**Kick-off: strawberry picking robot for glasshouses**

A harvesting contractor wants to hire out picking robots to growers of table-top strawberries, who can't find enough hands in the season. Its vans carry the machines from nursery to nursery, and its own fitters keep them going in the rows. We plan on 50 a year.

**Site.** Paths are 1,050 mm wide between the table legs, with ground cloth over firm soil. They end in a concrete headland 2.2 m wide, where the robot must turn round. Along each path lies a pair of heating pipes, up to 470 mm over their outsides and up to 300 mm high. Many of them won't bear a load. The air reaches 30 °C and drips with condensation: IP22.

**Fruit.** Stalks are to be taken 1,050 to 1,300 mm above the floor, up to 800 mm to either side of the path's middle. A berry weighs up to 0.1 kg, and nothing may grip its flesh. Stalks are 2 to 3 mm thick and take 20 N to cut. We need 12 berries a minute, and 8 kg on board before anyone has to empty it.

**Duty.** 10 hours on a charge, ready again within 3 hours, and 0.5 m/s between rows. For the van it may be 1,650 mm high, and weigh 350 kg without fruit.

**People.** Pickers work in the next rows. Each end needs an emergency stop to ISO 13850, and moving parts must leave a finger 25 mm (ISO 13854) or be covered. A fitter must be able to change the cutting edges in the row within five minutes.

**Money.** Works cost is to stay under 35,000 euros. We are a sheet-metal shop: special tooling may cost 5,000 euros in all, and our deburring drum takes nothing longer than 300 mm.

## Design

**What the path leaves me**

The pipes decide the chassis. Riding on them would be simplest, but many won't bear a load, so the robot stands on the floor and straddles them. The legs' inner faces are 532 mm apart. Less two screw heads of 4.4 mm, that leaves 26 mm on each side of a 470 mm pair. The belly is at 375 mm.

Steered wheels lose on room. Between pipes and table legs there are 525 − 235 = 290 mm a side, and a 404 x 112 mm tyre sweeps 419 mm when it turns. A wheel that fits would be about 270 mm across, poor on ground cloth. So I drive all four wheels and steer by running the two sides at different speeds.

That costs torque. With 300 kg and 8 kg of fruit, a wheel carries 755 N. Wheelbase is 820 and track 788, so each wheel stands 569 mm from the middle, and slides forward and sideways at once in a turn on the spot. On cloth (friction 0.5) that needs 0.5 x 755 x 410/569 x 0.202 = 55 N m a wheel. On concrete at 0.8 it needs 88 N m. A 400 W gearmotor of 40:1 with a 13 to 26 tooth chain gives 88 N m rated and 130 peak. Concrete takes the whole rating.

The motors stand between the two tyres of each side, and each drives its wheel by an 08B chain in a narrow case. At peak the chain pulls 130/0.0527 = 2.5 kN.

A tyre that slides sideways also bends the legs. 0.8 x 755 = 600 N at the floor, 460 mm below the lower cross member, plus the wheel's overhang, makes about 350 N m. I don't leave that to sheet. A 58 x 20 aluminium post beside each wheel, bolted to two cross members of 60 x 20 bar, takes it at 57 MPa across the bolt hole.

**Arms that reach past the path**

Going out to a berry and back takes about 5 s: the lift alone needs 0.9 s for 390 mm at up to 500 mm/s, each way. With 2 to 3 s for looking, one arm picks about 8 a minute. Two arms should manage 15.

An arm with level joints, like a bought six-axis arm, must hold itself up. Beyond the shoulder mine weighs about 4 kg with its centre near 0.4 m, or 16 N m all the time. With upright axes the bearings carry that and a lift does the rest. The shoulder motor then only accelerates about 0.8 kg m² to 180°/s: in 0.15 s that is 17 N m, against 11 rated and 23 peak. The elbow turns less mass with the same drive.

Links of 300 and 250 mm, with 193 mm of wrist and tool, reach 743 mm. From a fixed column that misses the 800 mm. Longer links would fold badly inside 1,050 mm. Instead each column slides ±320 mm across the robot on a beam behind it, so the arm reaches 1,063 mm and still has a bent elbow at 800.

The traverse is a 100 W servo with a 10:1 gearhead and a pinion on a rack. The rack's teeth point sideways so that litter falls through. Column and arm weigh about 20 kg, so 5 m/s² takes 100 N of the 130 rated. The lift is a 16 x 10 ball screw with a 200 W servo. It carries about 7 kg, or 67 N. The spinning parts count for some 25 kg more, so 3.7 m/s² takes another 117 N: 184 N in all, against 250 N rated. Both have brakes. Shoulder and elbow have none, since no weight turns them.

If the forearm comes down on a table, the lift's peak of 750 N and the weight could put 817 N on the wrist. Two 10 mm ribs on the forearm's plate take that at 135 MPa. The shoulder gear's own bearing would then be tipped by up to 817 x 0.55 = 450 N m, several times what a gear of this size is usually rated for, so the lift's drive is set to no more than 50 N downward and 184 N upward. With the weight that leaves 117 N at the wrist either way, or 64 N m at the gear. If something stops the arm from above, its own 16 N m come on top, 80 N m in all. The setting doesn't hold back the spinning screw and motor, whose blow at full speed must still be checked against the gear's rating, like the 80 N m.

Shoulder and elbow use one module: a frameless 100 W motor, a 50:1 strain wave gear with its own crossed roller bearing, and a ring-shaped drive. Four alike per robot means 200 a year and one spare for the fitters. The wrist is two bought 30 W actuators. Pitch holds a head of about 1 kg within 50 mm of its axis and a berry at 0.19 m, some 0.7 N m of 1.5 rated.

**Taking a berry by its stalk**

Suction or soft fingers would grip the flesh, so the tool cuts the stalk and keeps hold of it. A small actuator pulls a rod, whose cross pin runs in slanted slots in two jaws, and silicone pads under the jaws pinch the stalk. As the edges meet, the pads are 0.4 mm apart, so a 2 mm stalk is already held.

45 N over 8 mm turns two jaws by 14° each. Without friction that is on average 737 N mm a jaw, or 51 N at a stalk lying against the stop, 14.5 mm from the pivot. I expect 24 N dry and 38 N greased. At the tips it is about half. The jaws come off together by one shoulder screw.

**Making fifty**

At this volume and tooling limit, the hull is laser-cut and folded: 5052 sheet for most of it, steel for legs and chain cases. Outer panels over 300 mm don't fit the drum, so they are brushed. The head, forearm shell and yoke are sintered nylon, since a mould for 100 shells a year would swallow the tooling money. Besides drill jigs, two special tools remain: the die for the beam, whose section carries pads for rails and rack, and a hollow mould for the fruit trays. Columns start as stock channel.

**Power and leads**

350 W for 10 hours is 3.5 kWh. A bought 48 V, 100 Ah rack battery holds 4.8 kWh. It slides in from the right on runners to a blind-mate plug, and can be swapped or charged in place at 40 A. One tower holds fuses, contactors and converters, the other the computers. Gutters behind the vent slots lead drips to the floor, and roofs lie on foam gaskets.

Each arm has three leads, which reach the column through the traverse's energy chain. Two of them, 5 and 3.8 mm, go on through the lift's chain and the joints' 11 mm bores.

**Order of work**

Belly and runners come first, then the complete legs, the towers, the deck with its trays, and the arms, built on the bench and lowered in on their beams. End plates, side pods, tower panels and battery follow. The tower fronts lift out after their wing screws. Two deck hatches open to the wheel drives, and the lift's belt guard comes down through them.

**Check against the brief**

- Path: met, 910 mm wide, or 927 with the hand controller's lead hanging down.
- Pipes: met, 26 mm at each side and about 70 above.
- Headland: the corners sweep 1.9 m, so the size is met. Turning on concrete is to be tested, since it takes the full rated 88 N m.
- IP22: to be tested. Air of 30 °C: not shown; the heat in the towers, wheel drives and joint motors has to be worked out.
- Picking height: met, 946 to 1,446 mm with the tool level.
- Reach to the side: met, 1,063 mm.
- Flesh not gripped: met.
- Cutting 20 N: to be tested. Against the stop I expect 24 to 38 N, but at the tips only 12 to 20, so the stalk must reach the stop and the slots need grease.
- 12 berries a minute: to be tested with the jaws' guard on, since it narrows their mouth.
- 8 kg on board: to be tested. Each of the two trays holds about 7 litres, so berries must pack at 0.57 kg a litre to make 4 kg, or the trays must grow.
- 10 hours: met, 13.7 at 350 W. Recharge: met, 100 Ah at 40 A is 2.5 hours.
- 0.5 m/s: met, 0.63.
- Height: met, 1,484 mm, or 1,604 with the lifts raised. Mass: 300 kg by estimate, to be weighed.
- Emergency stop: a button at each end drops the drives through a safety relay; to be tested to the standard.
- Finger gaps: missed. The lift leaves 25 mm at both ends of its travel, and its buffers are shut in by covers. Behind the column the traverse's stop bar halts 25 mm short of its buffer; 20 mm more travel to each side would leave a finger only 5. But the tyres turn 13 mm under their mudguards, and the head tilts to within 1 mm of its yoke. The mudguards must rise by 12 mm, and it has to be worked out how the battery, which slides out over them, and the side pods, which stand on them, go up too. With its axis 25 mm lower the head would leave a finger room, but when the arm is folded its jaws could then turn into the shoulder's motor. So it has to be worked out how the forearm can carry the yoke higher, or how a cover can shut the gap. The jaws, too, are uncovered. They need a guard that lets in a stalk but no finger, and its mouth has to be found by picking trials. Other edges pass too closely as well: the upper link 5 mm over its bracket, the forearm 3.5 mm over the link's cover, the tyres 7 mm beside the chain cases, the lift's belt guard 5 mm over the deck's hatches, and the traverse's gearhead mount 12 mm from the tower. They need covers, whose shape is still to be found. The model still lacks these covers, the higher mudguards, the cure for the head's gap and the jaws' guard, and all four are needed before release.
- Edges in five minutes: to be tested.
- Works cost and tooling: not costed; both must be added up against the 35,000 and 5,000 euros before release. Folded sheet, sintered shells and the shared joint module serve them.

Other trade-offs: the trays are 340 x 280 mm, not the trade's 400 x 300; the contractor has yet to be asked whether they suit. The M4 screws into the traverse's rail blocks engage only 3.9 mm, since the blocks are tapped 5 deep. With the power off, shoulder and elbow can be pushed round, and the head may sink, since the wrist has no brakes. That stays open: a lock for the arms in the van, and a brake for the wrist's pitch, have to be worked out.

design.py (build123d, millimetres) builds the pieces and their assembly, and ends with product, the parts list, where each made piece names the folder of its shop programs. Its other words: bodies: what moves as one, the first standing still; joins: how the copies of a body hold; joints: a tree, each at 0 in the pose drawn; loops: pins that close a linkage; couples: gears, screws, belts and cables; rolls: how it runs on the floor; cables: drawn only; order: each copy with the way it comes from, and how far; show: about six seconds of the product at work; along: threaded on before the wire is fixed; bends: pressed aside as the other moves; carries: the load of its use; yearly: how many are made in a year; spec: the ratings, loads, sizes and flows of such a product; drives: what moves each axis; tools: tool points with their payload. Part 1 of 6:

FILE: design.py
"""Two-arm strawberry harvesting robot on a skid-steered chassis that straddles the heating pipes.

x runs across the row, y along it, z up. Chassis sheets share one datum, the floor under the robot's middle, and are
drawn for the near end or the right side; the other end and side are the same pieces turned half round.
"""
import math
from collections import Counter, defaultdict, namedtuple

from build123d import *


# Chassis
HALF_LENGTH, HALF_WIDTH, DECK_Z = 830, 455, 718
SHEET, THICK_SHEET, THIN_SHEET, RIVET_HOLE = 3, 4, 2, 5.2
TIGHT, SNUG = 0.02, 0.01  # interference of dowels, keys and the wheel bearings' outer rings; of other bearing rings (k5, K7)
FLOATING = 0.02  # play of an outer ring that slides in its seat (H7)
LEAD_IN = 0.5  # the chamfer at a seat's mouth
EDGE_BREAK = 0.3  # on the cut edges of the outer panels and the columns, for the hands and for the coat
FOAM, FOAM_FITTED = 3, 2  # gaskets of self-adhesive closed-cell EPDM, free and squeezed
END_Y = HALF_LENGTH - THICK_SHEET  # inner face of an end plate
LEG_X = 266  # inner face of a leg
LEG_OUT = LEG_X + SHEET
LEG_TOP = DECK_Z - SHEET
LEDGE_X = 298  # edge of the leg's top flange
FOOT_Z, FOOT_X, KNEE_Z = 258, 345, 412  # lower corners of the end plate
FASCIA_Z = 548
FLOOR_Z = 420  # floor of the side bays
FENDER_Z = FLOOR_Z - SHEET
BELLY_Z = 375
POD_Y = 454  # where the open bay ends
POD_SLOT, POD_SLOT_AT = (72, 12), (-515, 476)
CASE_X = 331  # outer face of a chain case
KEEL_Z, CASE_LOW_Z, ARCH_Z = 115, 68, 190
LEG_TOE_Y, LEG_HEEL_Y, ARCH_Y, LEG_ANKLE_Y = 495, 255, 195, 630
COVER_X, COVER_TOP_Y, COVER_LOW_Y, COVER_LOW_Z = 446, 245, 135, 175  # motor cover between the wheels
TOWER_X, TOWER_Y, ROOF_Z = 256, 745, 1100
TOWER_TOP = ROOF_Z - THIN_SHEET - FOAM_FITTED
ROOF_GASKET_W, ROOF_RIVET_IN = 26, 19  # the gasket covers the lid's seams and open corners
BULKHEAD_Y = 440
PANEL_X, POST_X = 187, 204  # the vent slots lie between them
GUTTER_X, GUTTER_DEPTH, GUTTER_LIP = (163, 224, 248), 20, 14  # behind each slot: its two sides and the edge of its foot
NOSE_GAP, NOSE_LEDGE = 4, 30  # the tower's panel comes forward in this gap, and then up past the roof
STAND_Y, STAND_Z, STAND_SKIRT, STAND_FOOT = 165, 790, 40, 27  # it locates the trays, and leaves 28 mm for the fingers under their rims
TRAY_X, TRAY_W, TRAY_L, TRAY_H, TRAY_RIM, TRAY_CORNER, TRAY_DRAFT, TRAY_WALL = 152, 280, 340, 100, 10, 20, 4, 1.6  # 7 litres, or 4 kg of berries, each
TRAY_GRIP = 20  # the rim at a tray's ends; the shoulders pass a finger's 25 mm above it
HATCH, HATCH_AT, HATCH_LAP = (230, 168), (125, -284), 16  # in the deck, over a wheel drive and under a lift's belt guard

# Fittings of the end plate
LAMP_X, LAMP_Z, LAMP_PITCH, LAMP_BAR = 338, 636, 27, (58, 21)
LAMP_SCREW_X, LAMP_SCREW_Z, LAMP_W, LAMP_H, LAMP_DEPTH = 34, 56, 80, 126, 12
SONAR_Z, SONAR_EYE, SONAR_EYE_X, SONAR_SCREW_Z = 514, 18, 14, 550
SPARE_HOLE, SPARE_HOLE_AT = 10, (328, 470)  # under the right sonar
CAMERA_Z, CAMERA, CAMERA_BACK_Y = 643, (90, 26, 22), 802
LIGHT_Z, LIGHT_BAR, LIGHT_LEAD_X = 582, (544, 9, 16), 150
STOP_AT, STOP_HOLE = (30, -778), 22.3
AERIAL_AT, DAYLIGHT_AT, STEM_HOLE, NUT_ACCESS = (-208, -715), (324, -778), 6.5, 16
PENDANT_AT = (-362, -748)

# Wheels and their drives
AXLE_Y, AXLE_Z, TYRE_X, TYRE_D, TYRE_W = 410, 202, 394, 404, 112
RIM_SEAT_D, RIM_LIP_D, RIM_W = 202, 232, 92
HUB_PCD, HUB_D, HUB_BOSS_D, RIM_BORE = 101.6, 125, 66, 67  # four-bolt trailer hub, 4 x 4 inch
BOLT_PITCH, BOLT_SEAT_D, BOLT_CONE = 1.5, 18, 30  # M12 x 1.5 wheel bolts in 60 degree seats
HUB_START, HUB_FLANGE, HUB_FACE, HUB_END = 44, 50, 62, 95  # along the axle from the case
AXLE_D, AXLE_COLLAR_D, AXLE_START = 30, 40, -47
AXLE_KEY, HUB_KEY_L, SPROCKET_KEY_L = (8, 7), 45, 28  # DIN 6885 A and B
HUB_KEY_AT, SPROCKET_KEY_AT = 69, -33
WHEEL_BEARING = (30, 62, 16)  # 6206
WHEEL_BEARING_AT, SEAL_W = (-18, 18), 7
HOUSING_D, HOUSING_FLANGE_D, HOUSING_FLANGE, HOUSING_PCD = 74, 110, 10, 92
MOTOR_Y, MOTOR_Z, MOTOR_PILOT, MOTOR_PCD = 87.3, 281, 80, 120  # for a chain of 72 links
TAKE_UP = (2, 13)  # the motor slides in slots, toward its axle and away from it: 2.8 % of chain wear
ACCESS_D, RELEASE_SLOT, RELEASE_AT = 25, (60, 30), (413, 60)  # for a key to the motors' screws, and a finger to their brakes' levers
CHAIN_LEAN = math.degrees(math.atan2(MOTOR_Z - AXLE_Z, AXLE_Y - MOTOR_Y))
CHAIN_PITCH, ROLLER_D, SPROCKET_W, SPROCKET_AT = 12.7, 8.5, 7.2, -48  # ISO 606 08B-1
MOTOR_TEETH, WHEEL_TEETH = 13, 26
SPACER_D, SPACER_L = 20, CASE_X - THICK_SHEET - LEG_OUT
SPACER_AT = [(400, 300), (345, 137), (620, 372), (235, 350)]
BAR_W, BAR_T = 60, 20  # flat bar; two posts and two cross members make a portal that carries each pair of wheels
LEG_POST_Y, LEG_POST_Z, LEG_POST_ROWS, CROSS_Z = 484, (128, 702), (140, 202, 264), (460, 690)
TOWER_SCREW_Y = 700
LEG_PORT, CASE_PORT, NOSE_PORT, PORT_D = (300, 398), (170, 380), (780, 650), 20  # cable ways

# Battery and electrics
RACK_W, RACK_FRONT, RACK_H, RACK_DEPTH, RACK_HOLES = 442, 483, 177, 483, (465, 101.6)  # 19 inch rack, 4U
BATTERY_Z = FLOOR_Z  # the bay's floor and the runners are level
BATTERY_MID = BATTERY_Z + RACK_H / 2
POLE_D, POLE_Y, POLE_L, PLUG_GAP = 8, 15, 14, 2  # the drawer plug's two pins
PLUG_Z, GUIDE_PIN = BATTERY_MID + 40, (10, 32, 28)  # off the middle, so that it mates one way only; the guide pins' diameter, place and length
INLET_Y, INLET_D, INLET = 120, 44, (60, 40)  # the charging socket
RUNNER_Y, RUNNER_FOOT, RUNNER_TOP, RUNNER_L, RAMP = 180, 28, 65, 496, (14, 20)  # the ramp's length and angle
GUIDE_Y, GUIDE_W, GUIDE_T, GUIDE_FLARE = RACK_W / 2 + 0.5, 22, 8, (60, 6)
MOUNT_H, GEAR_Y = 15, BULKHEAD_Y + SHEET + 15  # back of an equipment plate
GEAR_X, GEAR_Z = 220, (715, 955)
BULKHEAD_PORT, BIG_PORT_D = (110, 648), 50
FAN_Z, FAN = 520, (80, 25)

# Beams and traverse
BEAM_X, BEAM_Z, BEAM_H, BEAM_T, BEAM_WALL = 437, 970, 90, 30, 6
BEAM_GROOVES, BEAM_CAP_T = (30, 60), 5
RAIL, RAIL_PITCH, BLOCK, BLOCK_H, BLOCK_HOLES, BLOCK_THREAD = 15, 60, (34, 61), 28, 26, 5  # size 15 profile rail with HGH15CA blocks
BEAM_RAILS, BEAM_RAIL_L, BLOCK_X = (15, 75), 870, 48
RAIL_PAD, RAIL_LEDGE, SKIM = (20, 2), 4, 0.5  # each rail lies on a milled pad and against a ledge; the column is skimmed for the blocks
MODULE, PINION_TEETH, PINION_W, RACK_SIDE, RACK_L, RACK_PAD = 1.5, 20, 15, 17, 860, 5
RACK_BACK, RACK_Z = BULKHEAD_Y - 4, BEAM_Z + BEAM_H + RACK_PAD  # its teeth point sideways, toward the column, so that litter falls through
PINION_R = MODULE * PINION_TEETH / 2
GEARHEAD, GEARHEAD_PILOT, GEARHEAD_PCD, GEARHEAD_SHAFT, TRAVERSE_MOTOR_L = (42, 7), (35, 5.5), 50, (13, 26), 170  # a size 42 planetary gearhead
PINION_Z = RACK_Z + RACK_SIDE - PINION_W
GEARHEAD_Z = PINION_Z + GEARHEAD_SHAFT[1]
TRAVERSE = 320  # to each side
STOP_BAR, STOP_BUFFER_OUT = (144, 25, 20), 12  # on the column's back, between the rails; it meets a buffer a finger's 25 beyond the travel, with the blocks 13.5 from the cap

# Columns and lift; y counts from the column's back
COLUMN_Y = BULKHEAD_Y - BEAM_T - BLOCK_H
COLUMN_W, COLUMN_D, COLUMN_WALL, COLUMN_Z, COLUMN_TOP = 160, 70, 5, 752, 1484
PINION_OUT = RACK_BACK - RACK_SIDE + MODULE - PINION_R - COLUMN_Y  # from the column's back to the pinion's axis
END_BLOCK, FOOT_PAD, FOOT_PAD_X = 12, 10, 27  # foot and cap; the foot is thicker under the screw's support
SUPPORT_FLANGE, SUPPORT_PILOT, SUPPORT_PCD, SUPPORT_GRIP, JOURNAL, SCREW_TAIL = (44, 10), (36, 17), 44, 6, (12, 36), (10, 14.5)  # FK12, and the screw's end to suit it
BUFFER, BUFFER_STUD, BUFFER_Y = (20, 20), (6, 10), 50  # they leave a finger's 25 mm at each end of the lift
LIFT_RAIL_X, LIFT_RAIL_Z, LIFT_RAIL_L = 6, 772, 664
LIFT_MOTOR_X, SCREW_X, SCREW_Y = -44, 51, 37
SCREW_D, SCREW_LEAD, NUT_D, NUT_PCD, PULLEY_D = 16, 10, 28, 38, 31
PULLEY_Z, PULLEY_W, PULLEY_HUB, END_WASHER = 735, 15, (27, 8), (4.3, 16, 1.5)
CARRIAGE_Z, CARRIAGE, CARRIAGE_BLOCKS = 789, (38, 66, 130), (31, 93)  # at the bottom of the lift
CARRIAGE_Y = COLUMN_WALL + BLOCK_H
LIFT = 500
NECK_W, NECK_Y, SLOT_W = 6, (67, 79), 8
BRUSH_BACK, BRISTLES = (6, 1.5), (16, 0.8)  # a strip brush behind each cover shuts the slot
TRAVERSE_SEAT, SUPPORT_SEAT, NUT_SEAT = GEARHEAD_PILOT[0] + 0.05, SUPPORT_PILOT[0] + 0.05, NUT_D + 0.05  # pilots
MOTOR_SEAT = 52  # the lift motor shifts 0.75 each way on its screws to set the belt

# Energy chains, one for each traverse and each lift
TRACK_D, TRACK_LOOP, TRACK_L = 20, 110, 360  # the chain's size, the width of its loop, and the length of its two straight runs together
TRACK_END, TRACK_OUT, TRACK_FOOT, TRACK_HOLES = (30, 24), 15, (44, 3), 33  # an end bracket, and how far the chain's middle stands from what carries it
TRACK_X, DECK_PORT_X = -25, -175  # where the traverse's chain leaves its ends, and where its leads go through the deck
HANG_Y, HANG_Z, HANG_DROP, HANG_L = 22, 1100, 100, 280  # the lift's chain: its fixed end, its moving end below the bracket's top, its two runs together
LEADS = {"column bus": (9, -3.3), "joint bus": (5, 1.8), "tool lead": (3.8, 5.1)}  # an arm's three leads lie side by side: diameter, and step from the middle in x, y and z
LEAD_HOLE, LEAD_PITCH = 25, 4.6  # a hole for all three; the distance between the two that go on through the joints
LEADS_IN, LEADS_OUT_Z, MOTOR_LEAD_Z = (-58, 935), 1170, 1295  # holes in the column

# Arms
SHOULDER_Y, UPPER_ARM, FOREARM, CRANK = 172, 300, 250, 60
SEAT_H, SEAT_R, LINK_W, LINK_FLOOR, POCKET_W = 28, 46, 72, 6, 52
GEAR_D, GEAR_TOP, GEAR_LOW, GEAR_PCD, OUTPUT_PCD = 80, -8, -25, 74, 52  # size 17 strain wave gear
OUTPUT_D, OUTPUT_BORE, OUTPUT_TOP, JOINT_GAP, PILOT_D = 60, 40, -6.5, 5, 24
CAN_D, CAN_LOW, CAN_PCD, STATOR_D, ROTOR_BORE = 62, -54, 56, 50, 24  # motor housing
SHAFT_BEARING, SHAFT_BEARING_AT, SHAFT_BORE = (17, 26, 5), (-32, -57.5), 15  # 6803
BEARING_RING, BEARING_RING_PCD, BEARING_NIP = (23.6, 40, 1.5), 33, 0.05  # it clamps the front bearing's outer ring, which stands proud by the nip
SHAFT_SHOULDER, PRELOAD_SPRING = 19.5, (21.5, 25.8, 1)  # under the rear bearing; its 70 N outweigh the wave generator's 43 N of thrust
PLATE_LOW, DRIVE_Z, TUBE_D, TUBE_WALL, TUBE_L = -60, -67, 14, 1.5, 72
TUBE_END, TUBE_PRESS, HUB_LOW, READING_GAP, GEAR_BORE = 13, 0.04, -11.5, 1, 44  # the tube's turned ends and their shoulders place the output encoder's ring
GEAR_SEAT, OUTPUT_ROOM, PILOT_SEAT, CABLE_HOLE = GEAR_D + 0.04, OUTPUT_D + 2, PILOT_D + 0.05, 14
STOP_HEAD, STOP_RING, COVER_T, LEADS_R, LEADS_D = (10, 4), (14, 3.5), 1.5, 20.5, 5
CAP_LOW, CAP_TAIL, CABLE_R, SOCKET_R = -102, 72, 61, 30
STOP_R, SEAT_STOP_ANGLE, LINK_STOP_ANGLE = 47, 17.5, 25  # the stops meet at 122.8 degrees of shoulder and 147.8 of elbow
FOREARM_W, FOREARM_T, CRANK_AT = 68, 5, (70, 180)
RIB_T, RIB_H, RIB_X = 10, (25, 15), (-26.5, 222)  # two ribs inside the shell bear the lift's peak force at the wrist; heights and ends at elbow and wrist
SHELL_WALL, SHELL_H = 3, (44, 54)  # at the elbow and at the wrist
WRIST_D, WRIST_L, WRIST_PCD, FLANGE_D, FLANGE_L, FLANGE_PCD, WRIST_BORE = 52, 34, 44, 30, 8, 22, 11
YOKE_T, YOKE_W, YOKE_DROP = 18, 52, 80
LIMITER, LIMITER_FLANGE = (3.3, 5, 6), (7.5, 1)  # the screws of yoke and head clamp through flanged steel sleeves
GROOVE_W, GROOVE_ROOF, GROOVE_WALL = 5.8, 7, 3  # the head's two leads are laid into the yoke from inside

# Picking head; x runs along the tool
HEAD_W, HEAD_H, HEAD_R, HEAD_FRONT, HEAD_BACK = 104, 120, 14, 38, -36
PITCH_AT = (-9, 16)
YOKE_Y = HEAD_W / 2 - SHELL_WALL + FLANGE_L
SPOT_Y, SPOT_D, LENS_Y, LENS_Z, LENS_D = 31, 20, 21, 33, 12
STEREO_X, STEREO, STEREO_SCREW_Y = 19, (62, 18, 9), 8
FUNNEL_D, SMALL_PORTS, SMALL_PORT = 28, ((36, 35), (39, 23)), (5, 10, 5)  # beside each right lens; their floors are left closed
CONE_D, CONE_END = (38, 19), 78
MOUNT, MOUNT_X, MOUNT_SCREW_Z = (28, 42, 8), 21, 17
HEAD_BOARD, HEAD_BOARD_AT = (58, 76), (-30, -17)
HEAD_FAN, HEAD_FAN_AT, HEAD_FAN_HOLES, HOOD_WALL, HOOD_OUTLET = (30, 10), (HEAD_BOARD_AT[1], 33), 24, 2, 10  # it draws air from the vents past both cameras
COOLER, COOLER_T, CAMERA_SOCKET = (88, 42), 1, (7, 3)  # a plate behind each camera gives its heat to that air
TOOL_D, TOOL_WALL, NOSE_X, PIVOT_X, STALK_STOP = 14, 1, 142, 171, 13  # the nose ends where the pads begin, and stops the stalk there
ROD_D, ROD_X, ROD_STROKE, CAM_PIN, CAM_D = 8, 32, 8, 22, 3
RAM, RAM_STUD, RAM_SPARE = (-22, 7), 10, 2  # the ram's ends with the jaws shut, and the stroke that it has to spare at each end
JAW_T, JAW_L, JAW_BACK, JAW_TAIL, JAW_SWING, JAW_BORE = 1.9, 28, 7.8, 26.5, 14, 4  # the tips open 12 mm
PIVOT_SHOULDER, PIVOT_THREAD, PIVOT_HEAD, SPRING_GAP = 5, 4.5, (7, 1.8), 0.6  # DIN 923 M3; a wave washer under its head keeps the blades together
PAD_T, PAD_FACE, PAD_BACK, PAD_ROOT, HOLDER_LOW = 4, -0.2, 2.4, (3, 4.4, 3), -9

Pose = namedtuple("Pose", "traverse lift shoulder elbow yaw")
POSES = {"near": Pose(0, 2, -104, 140, -126), "far": Pose(-40, 62, -104, 140, -126)}

X, Y, Z = Vector(1, 0, 0), Vector(0, 1, 0), Vector(0, 0, 1)
UP = (Align.CENTER, Align.CENTER, Align.MIN)
DOWN = (Align.CENTER, Align.CENTER, Align.MAX)
HALF_TURN = Rot(0, 0, 180)


# ---------------------------------------------------------------- fasteners and where they sit

PITCH = {2.5: 0.45, 3: 0.5, 4: 0.7, 5: 0.8, 6: 1, 8: 1.25, 10: 1.5, 12: 1.75}
CLEARANCE = {2.2: 2.4, 2.5: 2.9, 2.9: 3.4, 3: 3.4, 4: 4.5, 5: 5.5, 6: 6.6, 8: 9, 10: 11, 12: 13.5}
HEAD_ROOM = {2.5: 5, 4: 8, 5: 10, 6: 11}
CLINCH = {3: (4.2, 6.3, 1.5), 4: (5.4, 7.9, 2), 5: (6.4, 8.7, 2), 6: (8.7, 11, 4)}  # hole, body, height
WASHER = {4: (4.3, 9, 0.8), 8: (8.4, 16, 1.6)}  # ISO 7089
THICK_WASHER = (4.3, 12, 1.6)  # DIN 7349

# Like fasteners: the points where their heads bear, and the way they come out. A rivet's length is its grip.
Row = namedtuple("Row", "kind d length out points")


def sides(points):
    return [(s * x, y, z) for x, y, z in points for s in (1, -1)]


def ends(points):
    return [(x, s * y, z) for x, y, z in points for s in (1, -1)]


def turned(row):
    """The same row at the other end of the robot."""
    return row._replace(out=Vector(-row.out.X, -row.out.Y, row.out.Z), points=[(-x, -y, z) for x, y, z in row.points])


def right(row):
    return row._replace(points=[p for p in row.points if p[0] > 0])


def left(row):
    return row._replace(out=Vector(-row.out.X, row.out.Y, row.out.Z), points=[(-x, y, z) for x, y, z in row.points])


def moved(row, at):
    return row._replace(out=(at * Pos(row.out)).position - at.position, points=[tuple((at * Pos(p)).position) for p in row.points])


def ring(pcd, count, z, start=0, about=(0, 0)):
    turns = [math.radians(start + 360 * k / count) for k in range(count)]
    return [(about[0] + pcd / 2 * math.cos(a), about[1] + pcd / 2 * math.sin(a), z) for a in turns]


def square(side, a, b):
    return [(a + i * side / 2, b + j * side / 2) for i in (-1, 1) for j in (-1, 1)]


def border(size, across, along, middle):
    """Evenly spaced points round a level rectangle."""
    spots = [(i / (across - 1) - 0.5, j / (along - 1) - 0.5) for i in range(across) for j in range(along)]
    return [(middle[0] + u * size[0], middle[1] + v * size[1], middle[2]) for u, v in spots if 0.5 in (abs(u), abs(v))]


def on_end(kind, d, length, spots):
    return Row(kind, d, length, -Y, [(x, -HALF_LENGTH, z) for x, z in spots])


def mirrored(spots):
    return [(s * x, z) for x, z in spots for s in (1, -1)]


KNEE_WAY = Vector(HALF_WIDTH - FOOT_X, 0, KNEE_Z - FOOT_Z).normalized()
KNEE_IN = Vector(-KNEE_WAY.Z, 0, KNEE_WAY.X)
KNEE_MID = Vector(FOOT_X + HALF_WIDTH, 0, FOOT_Z + KNEE_Z) / 2 - KNEE_WAY * 6
KNEE_SPOTS = [((p := KNEE_MID + KNEE_WAY * s + KNEE_IN * 20).X, p.Z) for s in (-68, 0, 68)]
POD_X, POD_SCREW_Z = 440, (684, 454, 430)
TOWER_MID = (BELLY_Z + TOWER_TOP) / 2
TOWER_ROWS = (TOWER_MID - 310, TOWER_MID + 310)

END_LEG = on_end("Button screw", 5, 10, mirrored([(281, z) for z in (277, 335, 394, 428, 528, 616, 698)] + [(307, z) for z in (277, 335, 394)]))
END_FENDER = on_end("Rivet", 5, 7, mirrored([(310, 444), (372, 444), (362, 430)]))
END_KNEE = on_end("Rivet", 5, 7, mirrored(KNEE_SPOTS))
NOSE_ROW = [83 * k for k in range(-3, 4)]
END_NOSE = on_end("Rivet", 5, 7, [(x, 563) for x in NOSE_ROW] + mirrored([(195, 647), (195, 623)]))
NOSE_SCREWS = Row("Button screw", 5, 10, Z, [(x, NOSE_LEDGE / 2 + SHEET - END_Y, DECK_Z) for x in NOSE_ROW])
END_CAMERA = on_end("Rivet", 5, 9, mirrored([(65, 667), (65, 604)]))
END_POD = on_end("Button screw", 5, 10, mirrored([(POD_X, z) for z in POD_SCREW_Z]))
END_SONAR = on_end("Button screw", 5, 12, [(LAMP_X + s * LAMP_SCREW_X, SONAR_SCREW_Z) for s in (1, -1)])
END_LAMP = on_end("Button screw", 4, 30, [(LAMP_X + s * LAMP_SCREW_X, LAMP_Z + k * LAMP_SCREW_Z) for s in (1, -1) for k in (-1, 0, 1)])
LAMP_HOLES = [(x - LAMP_X, z - LAMP_Z) for x, _, z in END_LAMP.points]
OTHER_SONAR = Pos(-2 * LAMP_X, 0, 0)
LIGHT_SCREWS = Row("Button screw", 4, 12, Y, sides([(230, -END_Y + SHEET, LIGHT_Z)]))
CAMERA_SCREWS = Row("Button screw", 3, 6, Y, sides([(22.5, -CAMERA_BACK_Y + THIN_SHEET, CAMERA_Z)]))
POD_TOP = Row("Button screw", 5, 10, Z, [(285, -(END_Y + POD_Y) / 2 + s, DECK_Z) for s in (-160, 0, 160)])
POD_SPARE = Row("Button screw", 5, 8, Z, [(x, NOSE_SCREWS.points[0][1], DECK_Z) for x in (310, 425)])  # they plug two spare mounting points
POD_BACK = Row("Button screw", 5, 10, Y, [(POD_X, -POD_Y + SHEET, z) for z in POD_SCREW_Z[:2]])
POD_BACK_MID = sum(POD_SCREW_Z[:2]) / 2
POD_LEG = Row("Button screw", 5, 10, X, [(LEG_OUT + SHEET, -POD_Y + 20, POD_BACK_MID + s) for s in (-100, 100)])
POD_FLIP = Pos(0, 0, 2 * POD_BACK_MID) * Rot(180, 0, 0)  # a pod back, turned over for the far pod
DECK_SCREWS = Row("Button screw", 5, 10, Z, ends([(285, 400, DECK_Z)]))
HATCH_SCREWS = Row("Button screw", 4, 10, Z, border([side + HATCH_LAP for side in HATCH], 3, 3, (*HATCH_AT, DECK_Z + FOAM_FITTED + THIN_SHEET)))
STAND_SCREWS = Row("Button screw", 5, 12, Z, ends([(280, 110, DECK_Z + SHEET)]))
DECK_TRACK = Plane((TRACK_X, -COLUMN_Y - TRACK_OUT, DECK_Z), x_dir=X, z_dir=Z).location  # an end bracket's seat; its chain leaves along x
TRACK_SCREWS = Row("Button screw", 4, 8, Z, ends([(-TRACK_END[0] / 2, TRACK_HOLES / 2, TRACK_FOOT[1])]))
DECK_TRACK_SCREWS = moved(TRACK_SCREWS, DECK_TRACK)
PAN_RIVETS = Row("Rivet", 5, 9, -X, ends([(LEG_X - SHEET, y, 402) for y in (80, 250)]))
FENDER_RIVETS = Row("Rivet", 5, 6, -X, ends([(LEG_X, y, 402) for y in (360, 600, 800)]))
COVER_SCREWS = Row("Button screw", 5, 10, X, [(COVER_X, 100 * k, 402) for k in range(-2, 3)])
RUNNER_RIVETS = Row("Rivet", 5, 6, -Z, sides([(x, RUNNER_Y - 17, BELLY_Z) for x in (80, 230)]))
GUIDE_SCREWS = Row("Button screw", 4, 16, Z, [(180 * k, GUIDE_Y + 13, BATTERY_Z + GUIDE_T) for k in (-1, 0, 1)])
SPACER_INNER = Row("Button screw", 8, 16, -X, ends([(LEG_X, y, z) for y, z in SPACER_AT]))
SPACER_OUTER = Row("Button screw", 8, 16, X, ends([(CASE_X, y, z) for y, z in SPACER_AT]))
POST_INNER = Row("Button screw", 8, 16, -X, [(LEG_X, -LEG_POST_Y, z) for z in (*LEG_POST_ROWS, 340)])
POST_OUTER = Row("Button screw", 8, 16, X, [(CASE_X, -LEG_POST_Y, z) for z in (*LEG_POST_ROWS, 400)])
PORTAL_SCREWS = Row("Cap screw", 8, 90, X, [(LEG_OUT + SPACER_L, -LEG_POST_Y, z) for z in CROSS_Z])
CROSS_SCREWS = Row("Button screw", 6, 12, Y, sides([(x, -BULKHEAD_Y, 0) for x in (60, 200)]))
CROSS_SEATS = [Pos(0, 0, z) for z in CROSS_Z]
RACK_SCREWS = Row("Button screw", 6, 12, X, ends([(LEG_OUT + SHEET, RACK_HOLES[0] / 2, BATTERY_MID + s * RACK_HOLES[1] / 2) for s in (1, -1)]))
PLUG_SCREWS = Row("Button screw", 5, 16, X, ends([(LEG_OUT + SHEET, 30, PLUG_Z)]))
INLET_SCREWS = Row("Button screw", 4, 10, X, [(LEG_OUT + SHEET, y, z) for y, z in square(48, INLET_Y, PLUG_Z)])
TOWER_CORNER = Row("Rivet", 5, 6, -Y, [(214, -TOWER_Y, z) for z in TOWER_ROWS])
GUTTER_RIVETS = Row("Rivet", 5, 8, -Y, [(238, -TOWER_Y, z) for z in TOWER_ROWS])
TOWER_PANEL = Row("Wing screw", 5, 10, -Y, sides([(x, -TOWER_Y, z) for x in (59, 177) for z in TOWER_ROWS]))
TOWER_EDGE = Row("Rivet", 5, 6, X, [(TOWER_X, y, z) for y in (-700, -510) for z in (BELLY_Z + 18, TOWER_TOP - 18)])
TOWER_SEAM = Row("Rivet", 5, 6, X, [(TOWER_X, -BULKHEAD_Y - 20, z) for z in (428, 500, 650, 760, 900, 1040)])
TOWER_BACK = Row("Rivet", 5, 6, Y, sides([(150, -BULKHEAD_Y, z) for z in (BELLY_Z + 18, TOWER_TOP - 18)]))
ROOF, ROOF_Y = (2 * TOWER_X, TOWER_Y - BULKHEAD_Y), -(TOWER_Y + BULKHEAD_Y) / 2
ROOF_RIVETS = Row("Rivet", 5, 7, Z, border([side - 2 * ROOF_RIVET_IN for side in ROOF], 4, 3, (0, ROOF_Y, ROOF_Z)))
TOWER_LEG = Row("Cap screw", 6, 20, -X, [(TOWER_X - SHEET, -TOWER_SCREW_Y, z) for z in CROSS_Z])
BEAM_SCREWS = Row("Button screw", 5, 12, -Y, sides([(x, -BULKHEAD_Y - SHEET, BEAM_Z + z) for x in (90, 210) for z in BEAM_RAILS]))
GEAR_SPOTS = mirrored([(205, 735), (205, 940)])
MOUNT_BACK = Row("Button screw", 5, 8, Y, [(x, -BULKHEAD_Y, z) for x, z in GEAR_SPOTS])
MOUNT_FRONT = Row("Button screw", 5, 8, -Y, [(x, -GEAR_Y - SHEET, z) for x, z in GEAR_SPOTS])
FAN_SCREWS = Row("Button screw", 4, 12, Y, [(x, -BULKHEAD_Y, z) for x, z in square(71.5, 0, FAN_Z)])


def both_ends(row):
    """A row of the right leg, with its mirror image at the far end."""
    return row._replace(points=ends(row.points))


# The screws that go into a leg plate's clinch nuts, each row with the thickness that it clamps
LEG_NUTS = [*[(right(row), THICK_SHEET + SHEET) for row in (END_LEG, turned(END_LEG))], *[(row, 2 * SHEET) for row in (both_ends(POD_TOP), both_ends(POD_LEG), DECK_SCREWS, RACK_SCREWS)], (STAND_SCREWS, 3 * SHEET),
            (both_ends(TOWER_LEG), LEG_OUT - TOWER_X + SHEET)]


def on_case(y, z):
    """A frame on the right chain case's outer face, with z pointing out."""
    return Plane((CASE_X, y, z), x_dir=Y, z_dir=X).location


def motor_seat(s):
    """A wheel motor's flange, square to its chain."""
    return on_case(s * MOTOR_Y, MOTOR_Z) * Rot(0, 0, -s * CHAIN_LEAN)


def slot_middle(s):
    return motor_seat(s) * Pos(s * (TAKE_UP[0] - TAKE_UP[1]) / 2, 0, 0)


HOUSING_SCREWS = Row("Cap screw", 8, 14, -Z, ring(HOUSING_PCD, 4, -THICK_SHEET, 45))
MOTOR_SCREWS = Row("Cap screw", 8, 16, -Z, ring(MOTOR_PCD, 4, -THICK_SHEET - WASHER[8][2], 45))
MOTOR_ACCESS = [(y, z) for s in (1, -1) for _, y, z in moved(MOTOR_SCREWS, slot_middle(s)).points]
WHEEL_BOLTS = Row("Wheel bolt", 12, 17, Z, ring(HUB_PCD, 4, HUB_FACE + 3, 45))
AXLE_INNER = Row("Button screw", 10, 20, -Z, [(0, 0, SPROCKET_AT - 4)])
AXLE_OUTER = Row("Button screw", 10, 20, Z, [(0, 0, HUB_END + 4)])

BEAM_FACE = -BULKHEAD_Y + BEAM_T
RAIL_SEAT, RACK_SEAT, RAIL_HEAD_ROOM = 9.7, 12.5, 7.5  # under the heads of their screws, and round them
BEAM_RAIL_X = [RAIL_PITCH * k for k in range(-7, 8)]
BEAM_RAIL_SCREWS = Row("Cap screw", 4, 16, Y, [(x, BEAM_FACE + SKIM + RAIL_SEAT, BEAM_Z + z) for x in BEAM_RAIL_X for z in BEAM_RAILS])
RACK_FIXING = Row("Cap screw", 4, 20, Z, [(120 * k + 60, 8 - RACK_BACK, RACK_Z + RACK_SEAT) for k in range(-4, 4)])
BEAM_CAP_SCREWS = Row("Button screw", 5, 16, X, [(BEAM_X + BEAM_CAP_T, BEAM_FACE - BEAM_T / 2, BEAM_Z + z) for z in BEAM_GROOVES])
BLOCK_SCREWS = Row("Cap screw", 4, 10, Y, [(x, COLUMN_WALL + THICK_WASHER[2], z) for s in (1, -1) for h in BEAM_RAILS for x, z in square(BLOCK_HOLES, s * BLOCK_X, BEAM_Z + h)])
STOP_BAR_SCREWS = Row("Cap screw", 5, 14, Y, sides([(BLOCK_X, COLUMN_WALL, BEAM_Z + BEAM_H / 2)]))
STOP_BUFFER = Row("Stud", BUFFER_STUD[0], 6, -X, [(BEAM_X, -COLUMN_Y - STOP_BUFFER_OUT, BEAM_Z + BEAM_H / 2)])
LIFT_RAIL_SCREWS = Row("Cap screw", 4, 16, Y, [(LIFT_RAIL_X, COLUMN_WALL + RAIL_SEAT, LIFT_RAIL_Z + LIFT_RAIL_L / 2 + RAIL_PITCH * k) for k in range(-5, 6)])
TRAVERSE_SCREWS = Row("Cap screw", 3, 16, Z, ring(GEARHEAD_PCD, 4, GEARHEAD_Z + GEARHEAD[1], 45, (LIFT_MOTOR_X, -PINION_OUT)))
TRAVERSE_MOUNT_SCREWS = Row("Cap screw", 5, 14, Y, [(LIFT_MOTOR_X + s * 20, COLUMN_WALL, PINION_Z + 6) for s in (1, -1)])
END_SCREW = Row("Button screw", 4, 10, -Z, [(0, 0, -END_WASHER[2])])  # holds a keyed wheel on its shaft's end
COLUMN_TRACK = Plane((TRACK_X, 0, DECK_Z + TRACK_OUT + TRACK_LOOP), x_dir=X, z_dir=-Y).location
FLANK_TRACK = Plane((-COLUMN_W / 2, HANG_Y, HANG_Z), x_dir=-Z, z_dir=-X).location
BRACKET_TRACK = Plane((-COLUMN_W / 2, HANG_Y + TRACK_LOOP, -HANG_DROP), x_dir=-Z, z_dir=-X).location  # from the bracket's top
TRACK_ARM_SCREWS = Row("Button screw", 4, 12, -Z, [(-24, y, -SEAT_H - SHEET) for y in (86, 98)])
BLOCK_BACK = Row("Button screw", 5, 16, -Y, [(x, 0, END_BLOCK / 2) for x in (-8, 22)])
BLOCK_SIDE = Row("Button screw", 5, 16, X, [(COLUMN_W / 2, y, END_BLOCK / 2) for y in (12, 62)])
END_BLOCK_Z = (COLUMN_Z, COLUMN_TOP - END_BLOCK)
COLUMN_MID = (COLUMN_Z + COLUMN_TOP) / 2
SIDE_COVER_SCREWS = Row("Button screw", 4, 6, X, [(COLUMN_W / 2 + THIN_SHEET, 56, COLUMN_MID + s) for s in (-310, 0, 310)])
COVER_FLIP = Pos(0, 0, 2 * COLUMN_MID) * Rot(0, 180, 0)
LIFT_MOTOR_SCREWS = Row("Cap screw", 4, 16, Z, ring(70, 4, END_BLOCK + 7 + WASHER[4][2], 45, (LIFT_MOTOR_X, SCREW_Y)))
SUPPORT_SCREWS = Row("Cap screw", 4, 16, Z, ring(SUPPORT_PCD, 4, END_BLOCK + FOOT_PAD + SUPPORT_GRIP, 45, (SCREW_X, SCREW_Y)))
GUARD_SCREWS = Row("Button screw", 4, 10, -Z, [(LIFT_RAIL_X + s * 14, 63, -3) for s in (1, -1)])  # both in front, where a key reaches them over the open hatch
CARRIAGE_SCREWS = Row("Cap screw", 4, 16, Y, [(x, CARRIAGE_Y + 12, z) for h in CARRIAGE_BLOCKS for x, z in square(BLOCK_HOLES, LIFT_RAIL_X, h)])
BRACKET_SCREWS = Row("Cap screw", 5, 30, Z, [(LIFT_RAIL_X + s * 10, y, -8) for s in (1, -1) for y in (41, 59)])  # from the bracket's top
BRACKET_OUTER_SCREWS = Row("Cap screw", 6, 30, Z, [(LIFT_RAIL_X + s * 10, 87, -8) for s in (1, -1)])  # outside the covers
NUT_SCREWS = Row("Cap screw", 5, 20, -Z, ring(NUT_PCD, 4, -SEAT_H - 10, 45, (SCREW_X, SCREW_Y)))

# In a joint's frame: z = 0 on top of its seat, and the link that carries it lies toward -x.
GEAR_SCREWS = Row("Cap screw", 3, 30, -Z, ring(GEAR_PCD, 6, GEAR_LOW - 5, 30))
DRIVE_SCREWS = Row("Cap screw", 3, 20, -Z, ring(CAN_PCD, 3, DRIVE_Z))
BEARING_RING_Z = SHAFT_BEARING_AT[0] + SHAFT_BEARING[2]
BEARING_RING_SCREWS = Row("Button screw", 3, 6, Z, ring(BEARING_RING_PCD, 3, BEARING_RING_Z + BEARING_RING[2]))
CAP_SCREWS = Row("Cap screw", 3, 12, -Z, [(-53, s * 20, -SEAT_H - 5) for s in (1, -1)])
SEAT_STOPS, LINK_STOPS = (Row("Stop screw", 6, 10, out, ends([(r * math.cos(math.radians(a)), r * math.sin(math.radians(a)), 0)])) for out, r, a in ((Z, -STOP_R, SEAT_STOP_ANGLE), (-Z, STOP_R, LINK_STOP_ANGLE)))
FOREARM_STOP = LINK_STOPS._replace(points=[(STOP_R, 0, 0)])
SHOULDER_SEAT = Pos(0, SHOULDER_Y, 0) * Rot(0, 0, 90)
ELBOW_SEAT = Pos(UPPER_ARM, 0, SEAT_H)
UPPER_ARM_SCREWS = Row("Cap screw", 3, 25, Z, ring(OUTPUT_PCD, 6, LINK_FLOOR, 30))
RIB_Y = OUTPUT_PCD / 4  # each rib stands on two of the hub's six holes
FOREARM_SCREWS = Row("Cap screw", 3, 25, Z, ring(OUTPUT_PCD, 2, FOREARM_T, 90))
RIB_ROOT_SCREWS = Row("Cap screw", 3, 50, Z, ends(ring(OUTPUT_PCD, 2, FOREARM_T + RIB_H[0], 30)))
RIB_TIP_SCREWS = Row("Cap screw", 4, 20, Z, ends([(x, RIB_Y, CRANK + FOREARM_T + RIB_H[1]) for x in (192, 216)]))
LINK_COVER_SCREWS = Row("Button screw", 3, 8, Z, [(-39, 0, SEAT_H + COVER_T)] + [(x, s * 31, SEAT_H + COVER_T) for x in (70, 205) for s in (1, -1)])
SHELL_SCREWS = Row("Cap screw", 4, 10, Z, [(x, s * 26, z + FOREARM_T + 5) for x, z in ((50, 0), (205, CRANK)) for s in (1, -1)])
WRIST_SEAT = Pos(FOREARM, 0, CRANK + FOREARM_T) * Rot(180, 0, 0)  # a wrist actuator's face; its flange points along z
YAW_SCREWS = Row("Button screw", 3, 10, Z, ring(WRIST_PCD, 4, FOREARM_T, 45))
PITCH_SCREWS = Row("Button screw", 3, 10, Z, ring(WRIST_PCD, 4, SHELL_WALL + LIMITER_FLANGE[1], 45))
PITCH_SEAT = Plane((PITCH_AT[0], HEAD_W / 2 - SHELL_WALL, PITCH_AT[1]), x_dir=X, z_dir=Y).location
YOKE_GRIP = LIMITER[2] + LIMITER_FLANGE[1]
YOKE_TOP = Row("Cap screw", 3, 14, -Z, ring(FLANGE_PCD, 4, -YOKE_GRIP, 45))
YOKE_SIDE = Row("Cap screw", 3, 14, Y, [(x, YOKE_Y + YOKE_GRIP, z - YOKE_DROP) for x, z, _ in ring(FLANGE_PCD, 4, 0, 45)])
LID_SCREWS = Row("Tapping screw", 2.9, 13, -X, [(HEAD_BACK - SHELL_WALL, s * 42, t * 50) for s in (1, -1) for t in (1, -1)])
HEAD_BOARD_HOLES = [(s * (HEAD_BOARD[0] / 2 - 4), t * (HEAD_BOARD[1] / 2 - 4)) for s in (1, -1) for t in (1, -1)]
HEAD_BOARD_SCREWS = Row("Tapping screw", 2.9, 8, X, [(HEAD_BOARD_AT[0] + 1.6, HEAD_BOARD_AT[1] + y, z) for y, z in HEAD_BOARD_HOLES])
STEREO_SCREWS = Row("Tapping screw", 2.9, 16, -X, [(STEREO_X - COOLER_T, s * STEREO_SCREW_Y, t * LENS_Z) for s in (1, -1) for t in (1, -1)])
HEAD_FAN_SCREWS = Row("Tapping screw", 2.9, 16, X, [(HEAD_BACK, y, z) for y, z in square(HEAD_FAN_HOLES, *HEAD_FAN_AT) if z > HEAD_FAN_AT[1]])
FACE_SCREW = Row("Tapping screw", 2.9, 8, X, [(HEAD_FRONT, 8, 49)])
MOUNT_SCREWS = Row("Cap screw", 3, 14, -X, [(MOUNT_X, 0, s * MOUNT_SCREW_Z) for s in (1, -1)])
SNIP_SCREWS = Row("Cap screw", 2.5, 10, X, [(MOUNT_X + 5, y, z) for y, z in square(17, 0, 0)])
PAD_X = (STALK_STOP + 0.5 + JAW_L) / 2
HOLDER_SCREWS = Row("Tapping screw", 2.2, 6.5, Z, [(PAD_X + s * 4.4, 4.6, JAW_T) for s in (1, -1)])  # on the upper jaw, from its pivot

# Bought electrical units: middle on their plate, width, height, depth and count of sockets
Unit = namedtuple("Unit", "x z w h d sockets inset", defaults=[(8, 8)])
SOCKET_D, SOCKET_L, SOCKET_PITCH, STUD_X, LUG = 12, 8, 18, 14, 4
IO_UNIT = Unit(165, 810, 60, 100, 36, 10)
COMPUTER_UNITS = {"Computer": Unit(-85, 850, 220, 150, 75, 5), "Motion controller": Unit(70, 830, 80, 110, 32, 5), "Radio": Unit(155, 905, 80, 70, 30, 2), "IO module": IO_UNIT}
POWER_UNITS = {"Main fuse": Unit(-185, 795, 36, 90, 38, 3), "Contactor": Unit(-122, 790, 56, 66, 60, 0), "Second contactor": Unit(-50, 790, 56, 66, 60, 0), "Converter 24 V": Unit(-105, 905, 170, 84, 42, 6),
               "Converter 12 V": Unit(45, 910, 100, 74, 36, 2), "Safety relay": Unit(150, 905, 80, 70, 60, 9), "Precharge module": Unit(-86, 735, 100, 36, 34, 4), "IO module": IO_UNIT}
LEG_UNITS, DECK_UNITS = {"Wheel drive": Unit(340, 560, 130, 140, 40, 4)}, {"Arm junction box": Unit(0, 0, 120, 120, 40, 10, (40, 8))}  # its screws come up between the trays
JUNCTION_SOCKETS, JUNCTION_SOCKET_Z = (-44, -22, 0, 22, 44), 20  # on both its ends
FUSE_LID = (40, 70, 15)  # the box's sealed lid over its six fuses stands up through the deck, between the trays
FUSE_BOARD, FUSE_BOARD_AT, FUSE_Y, STANDOFF_H = (140, 90), (56, 795), 9, 10
FUSE_BOARD_PLUGS = {"plus": (-52, 27), "minus": (-52, -27), "right": (-16, -18), "left": (14, -18), "arms": (44, -18)}
STATUS_PLUG = (0, -2 * LAMP_PITCH + 2)
HEAD_PLUGS = {"arm": (19, 14), "snips": (17, -22), "lamps": (0, -32), "upper camera": (-20, 20), "lower camera": (-20, -20), "fan": (3, 34.5)}
FUSE_BOARD_HOLES = [(s * (FUSE_BOARD[0] / 2 - 5), t * (FUSE_BOARD[1] / 2 - 5)) for s in (1, -1) for t in (1, -1)]
ON_PLATE = Plane.XZ.offset(GEAR_Y + SHEET).location
ON_LEG = Plane((LEG_X, 0, 0), x_dir=-Y, z_dir=-X).location  # the steel leg is the drive's heat sink, and the towers' fans blow past it
UNDER_DECK = Pos(0, 0, LEG_TOP) * Rot(0, 180, 0)
FUSE_BOARD_SEAT = ON_PLATE * Pos(*FUSE_BOARD_AT, STANDOFF_H - SHEET)
FUSE_BOARD_SCREWS = Row("Button screw", 3, 6, Z, [(x, y, 1.6) for x, y in FUSE_BOARD_HOLES])


def unit_screws(unit):
    """From the front into clinch nuts, so that a unit comes off by itself."""
    return Row("Button screw", 4, 10, Z, [(s * (unit.w / 2 - unit.inset[0]), t * (unit.h / 2 - unit.inset[1]), LUG) for s in (1, -1) for t in (1, -1) if s == t or unit.w > 100])


def unit_rows(units, face):
    return [moved(unit_screws(u), face * Pos(u.x, u.z)) for u in units.values()]


# ---------------------------------------------------------------- features

def seats(row, depth=0):
    return [Plane(Vector(p) - row.out * depth, z_dir=row.out).location for p in row.points]


def bore(row, d, start, end):
    """A round hole under each fastener of the row, between two depths below its head."""
    with Locations(*seats(row, start)):
        Cylinder(d / 2, end - start, align=DOWN, mode=Mode.SUBTRACT)


def clear(*rows):
    for row in rows:
        bore(row, RIVET_HOLE if row.kind == "Rivet" else CLEARANCE[row.d], 0, row.length + 1)


def tap(*rows):
    for row in rows:
        bore(row, row.d, 0, row.length + 3)


def clinch(*rows):
    for row in rows:
        bore(row, CLINCH[row.d][0], 0, row.length)

def drilled(d, depth, at=0):
    """A drilled hole with its point, down from each place of the open Locations."""
    with Locations((0, 0, -at)):
        Cylinder(d / 2, depth, align=DOWN, mode=Mode.SUBTRACT)
    with Locations((0, 0, -at - depth)):
        Cone(0, d / 2, d / 2 / math.tan(math.radians(59)), align=DOWN, mode=Mode.SUBTRACT)


def tap_blind(*rows):
    """Threaded two pitches past the screw's tip, and drilled two and a half deeper."""
    for row in rows:
        pitch = PITCH[row.d]
        depth = math.ceil(row.length + 2 * pitch)
        bore(row, row.d, 0, depth)
        with Locations(*seats(row)):
            drilled(round(row.d - pitch + 0.01, 1), math.ceil(2.5 * pitch), depth)


def counterbore(row, d, depth):
    clear(row)
    bore(row, d, -depth, 0)


def holes(plane, d, spots, depth=SHEET):
    with Locations(plane), Locations(*spots):
        Cylinder(d / 2, depth, align=UP, mode=Mode.SUBTRACT)


def block(x0, x1, y0, y1, z0, z1, mode=Mode.ADD):
    with Locations((min(x0, x1), min(y0, y1), min(z0, z1))):
        Box(abs(x1 - x0), abs(y1 - y0), abs(z1 - z0), align=Align.MIN, mode=mode)


def disc(d, z0, z1, mode=Mode.ADD, at=(0, 0)):
    with Locations((*at, z0)):
        Cylinder(d / 2, z1 - z0, align=UP, mode=mode)


def seat_bore(d, mouth, floor, at=(0, 0)):
    """A bore with a lead-in at its mouth."""
    way = math.copysign(LEAD_IN, floor - mouth)
    disc(d, min(mouth, floor), max(mouth, floor), Mode.SUBTRACT, at)
    with Locations(Plane((*at, mouth), z_dir=Z * way)):
        Cone(d / 2 + LEAD_IN, d / 2, LEAD_IN, align=UP, mode=Mode.SUBTRACT)


def spin(profile, mode=Mode.ADD):
    """Revolves the outline (radius, z) about z."""
    with BuildSketch(Plane.XZ) as section:
        Polygon(*profile, align=None)
    revolve(section.sketch, Axis.Z, mode=mode)


def pin_profile(d, z0, z1):
    return [(0, z0), (d / 2 - LEAD_IN, z0), (d / 2, z0 + LEAD_IN), (d / 2, z1 - LEAD_IN), (d / 2 - LEAD_IN, z1), (0, z1)]


def slab(plane, outline, t, mode=Mode.ADD):
    with BuildSketch(plane) as section:
        Polygon(*outline, align=None)
    extrude(section.sketch, t, dir=plane.z_dir, mode=mode)


def symmetric(half):
    """A closed outline from its right half, listed from the bottom up."""
    return half + [(-a, b) for a, b in reversed(half)]


def corner(sketch, point):
    return sketch.vertices().sort_by_distance((*point, 0))[0]


def fold(web, a, b, height, t=SHEET, angle=90, back=False, gap=0, relief=8, wing=0):
    """A flange on the edge from a to b of the sheet that stands on the plane web and lies left of that edge.

    It rises along the plane's normal, or against it if back; the inside radius is one thickness. gap keeps it short
    of the edge's ends, relief frees the bend there, and wing lets the flat of the flange run on past the bend.
    """
    start, end = (web.from_local_coords((*p, t * back)) for p in (a, b))
    along = (end - start).normalized()
    start, end = start + along * gap, end - along * gap
    frame = Plane(end if back else start, x_dir=web.z_dir.cross(along), z_dir=-along if back else along)
    length, turn = (end - start).length, math.radians(angle)
    setback = 2 * t * math.tan(turn / 2)
    arc = lambda r, f: (setback - r * math.sin(f * turn), 2 * t - r * math.cos(f * turn))
    leg = lambda r, s: (arc(r, 1)[0] - s * math.cos(turn), arc(r, 1)[1] + s * math.sin(turn))
    with Locations(frame):
        block(0, setback, 0, t, 0, length, Mode.SUBTRACT)
        for z in (-relief, length):
            block(-1, setback + 1, 0, t, z, z + relief, Mode.SUBTRACT)
    with BuildSketch(frame) as section:
        with BuildLine():
            ThreePointArc(arc(t, 0), arc(t, 0.5), arc(t, 1))
            Polyline(arc(t, 1), leg(t, height - setback), leg(2 * t, height - setback), arc(2 * t, 1))
            ThreePointArc(arc(2 * t, 1), arc(2 * t, 0.5), arc(2 * t, 0))
            Line(arc(2 * t, 0), arc(t, 0))
        make_face()
    extrude(section.sketch, length, dir=frame.z_dir)
    if wing:
        slab(frame.offset(-wing), [leg(t, 1), leg(t, height - setback), leg(2 * t, height - setback), leg(2 * t, 1)], length + 2 * wing)


def strip(plane, line, t, length, mode=Mode.ADD):
    """Sheet with parallel bends of inside radius t: it lies left of the line, which runs through the sharp corners of one face."""
    points = [Vector(p) for p in line]
    ways = [(q - p).normalized() for p, q in zip(points, points[1:])]
    left = [Z.cross(w) for w in ways]
    other = [p + (m + n) * (t / (1 + m.dot(n))) for p, m, n in zip(points, [left[0]] + left, left + [left[-1]])]
    with BuildSketch(plane) as section:
        Polygon(*[(p.X, p.Y) for p in points + other[::-1]], align=None)
        for p, q, u, v in zip(points[1:], other[1:], ways, ways[1:]):
            outer, inner = (p, q) if u.cross(v).Z > 0 else (q, p)
            fillet(corner(section, (outer.X, outer.Y)), 2 * t)
            fillet(corner(section, (inner.X, inner.Y)), t)
    extrude(section.sketch, length, dir=plane.z_dir, mode=mode)


def break_edges(sheet, t=SHEET):
    """What the brush takes off a panel's outline and windows, on both sides; round holes stay square for their fasteners."""
    skin = [face for face in sheet.faces() if face.area > t * face.outer_wire().length / 2]  # a cut face is only one thickness wide
    borders = Counter(edge for face in skin for wire in face.wires() if wire.edges().filter_by(GeomType.LINE) for edge in wire.edges())
    chamfer([edge for edge, faces in borders.items() if faces == 1], EDGE_BREAK)


# ---------------------------------------------------------------- chassis

LEG_FACE = Plane.YZ.offset(LEG_X)
LEG_SLOPE = (LEG_ANKLE_Y - LEG_TOE_Y) / (FOOT_Z - KEEL_Z)
ARCH_SLOPE = (LEG_HEEL_Y - ARCH_Y) / (ARCH_Z - KEEL_Z)


def make_leg_plate(brushed=True):
    with BuildPart() as leg:
        with BuildSketch(LEG_FACE):
            Polygon(*symmetric([(ARCH_Y, ARCH_Z), (LEG_HEEL_Y, KEEL_Z), (LEG_TOE_Y, KEEL_Z), (LEG_ANKLE_Y, FOOT_Z), (END_Y, FOOT_Z), (END_Y, LEG_TOP)]), align=None)
            with Locations((0, BATTERY_MID)):
                RectangleRounded(RACK_W + 6, RACK_H + 4, 2, mode=Mode.SUBTRACT)  # the battery slides through
            with Locations(*mirrored([LEG_PORT, NOSE_PORT])):  # for cables
                Circle(PORT_D / 2, mode=Mode.SUBTRACT)
            with Locations(*MOTOR_ACCESS):
                Circle(ACCESS_D / 2, mode=Mode.SUBTRACT)
            with Locations(*mirrored([(y, 310) for y in (20, 155)])):
                SlotOverall(60, 8, 90, mode=Mode.SUBTRACT)  # for oiling the chains
        extrude(amount=SHEET)
        fold(LEG_FACE, (END_Y, LEG_TOP), (-END_Y, LEG_TOP), LEDGE_X - LEG_X, gap=7)
        fold(LEG_FACE, (END_Y, FOOT_Z), (END_Y, LEG_TOP - 7), 54)
        fold(LEG_FACE, (-END_Y, LEG_TOP - 7), (-END_Y, FOOT_Z), 54)
        for s in (1, -1):
            block(LEG_X + 28, CASE_X, s * END_Y, s * (END_Y - SHEET), KNEE_Z - 4, DECK_Z, Mode.SUBTRACT)
        for a, b in (((ARCH_Y, ARCH_Z), (LEG_HEEL_Y, KEEL_Z)), ((-LEG_HEEL_Y, KEEL_Z), (-ARCH_Y, ARCH_Z))):  # these keep fingers from the chains
            fold(LEG_FACE, a, b, SHEET + SPACER_L - 0.5, gap=4, relief=4)
        clinch(*[row for row, _ in LEG_NUTS], *unit_rows(LEG_UNITS, ON_LEG))
        clear(PAN_RIVETS, FENDER_RIVETS, SPACER_INNER, both_ends(POST_INNER), both_ends(PORTAL_SCREWS))
        if brushed:
            break_edges(leg)
    return leg.part
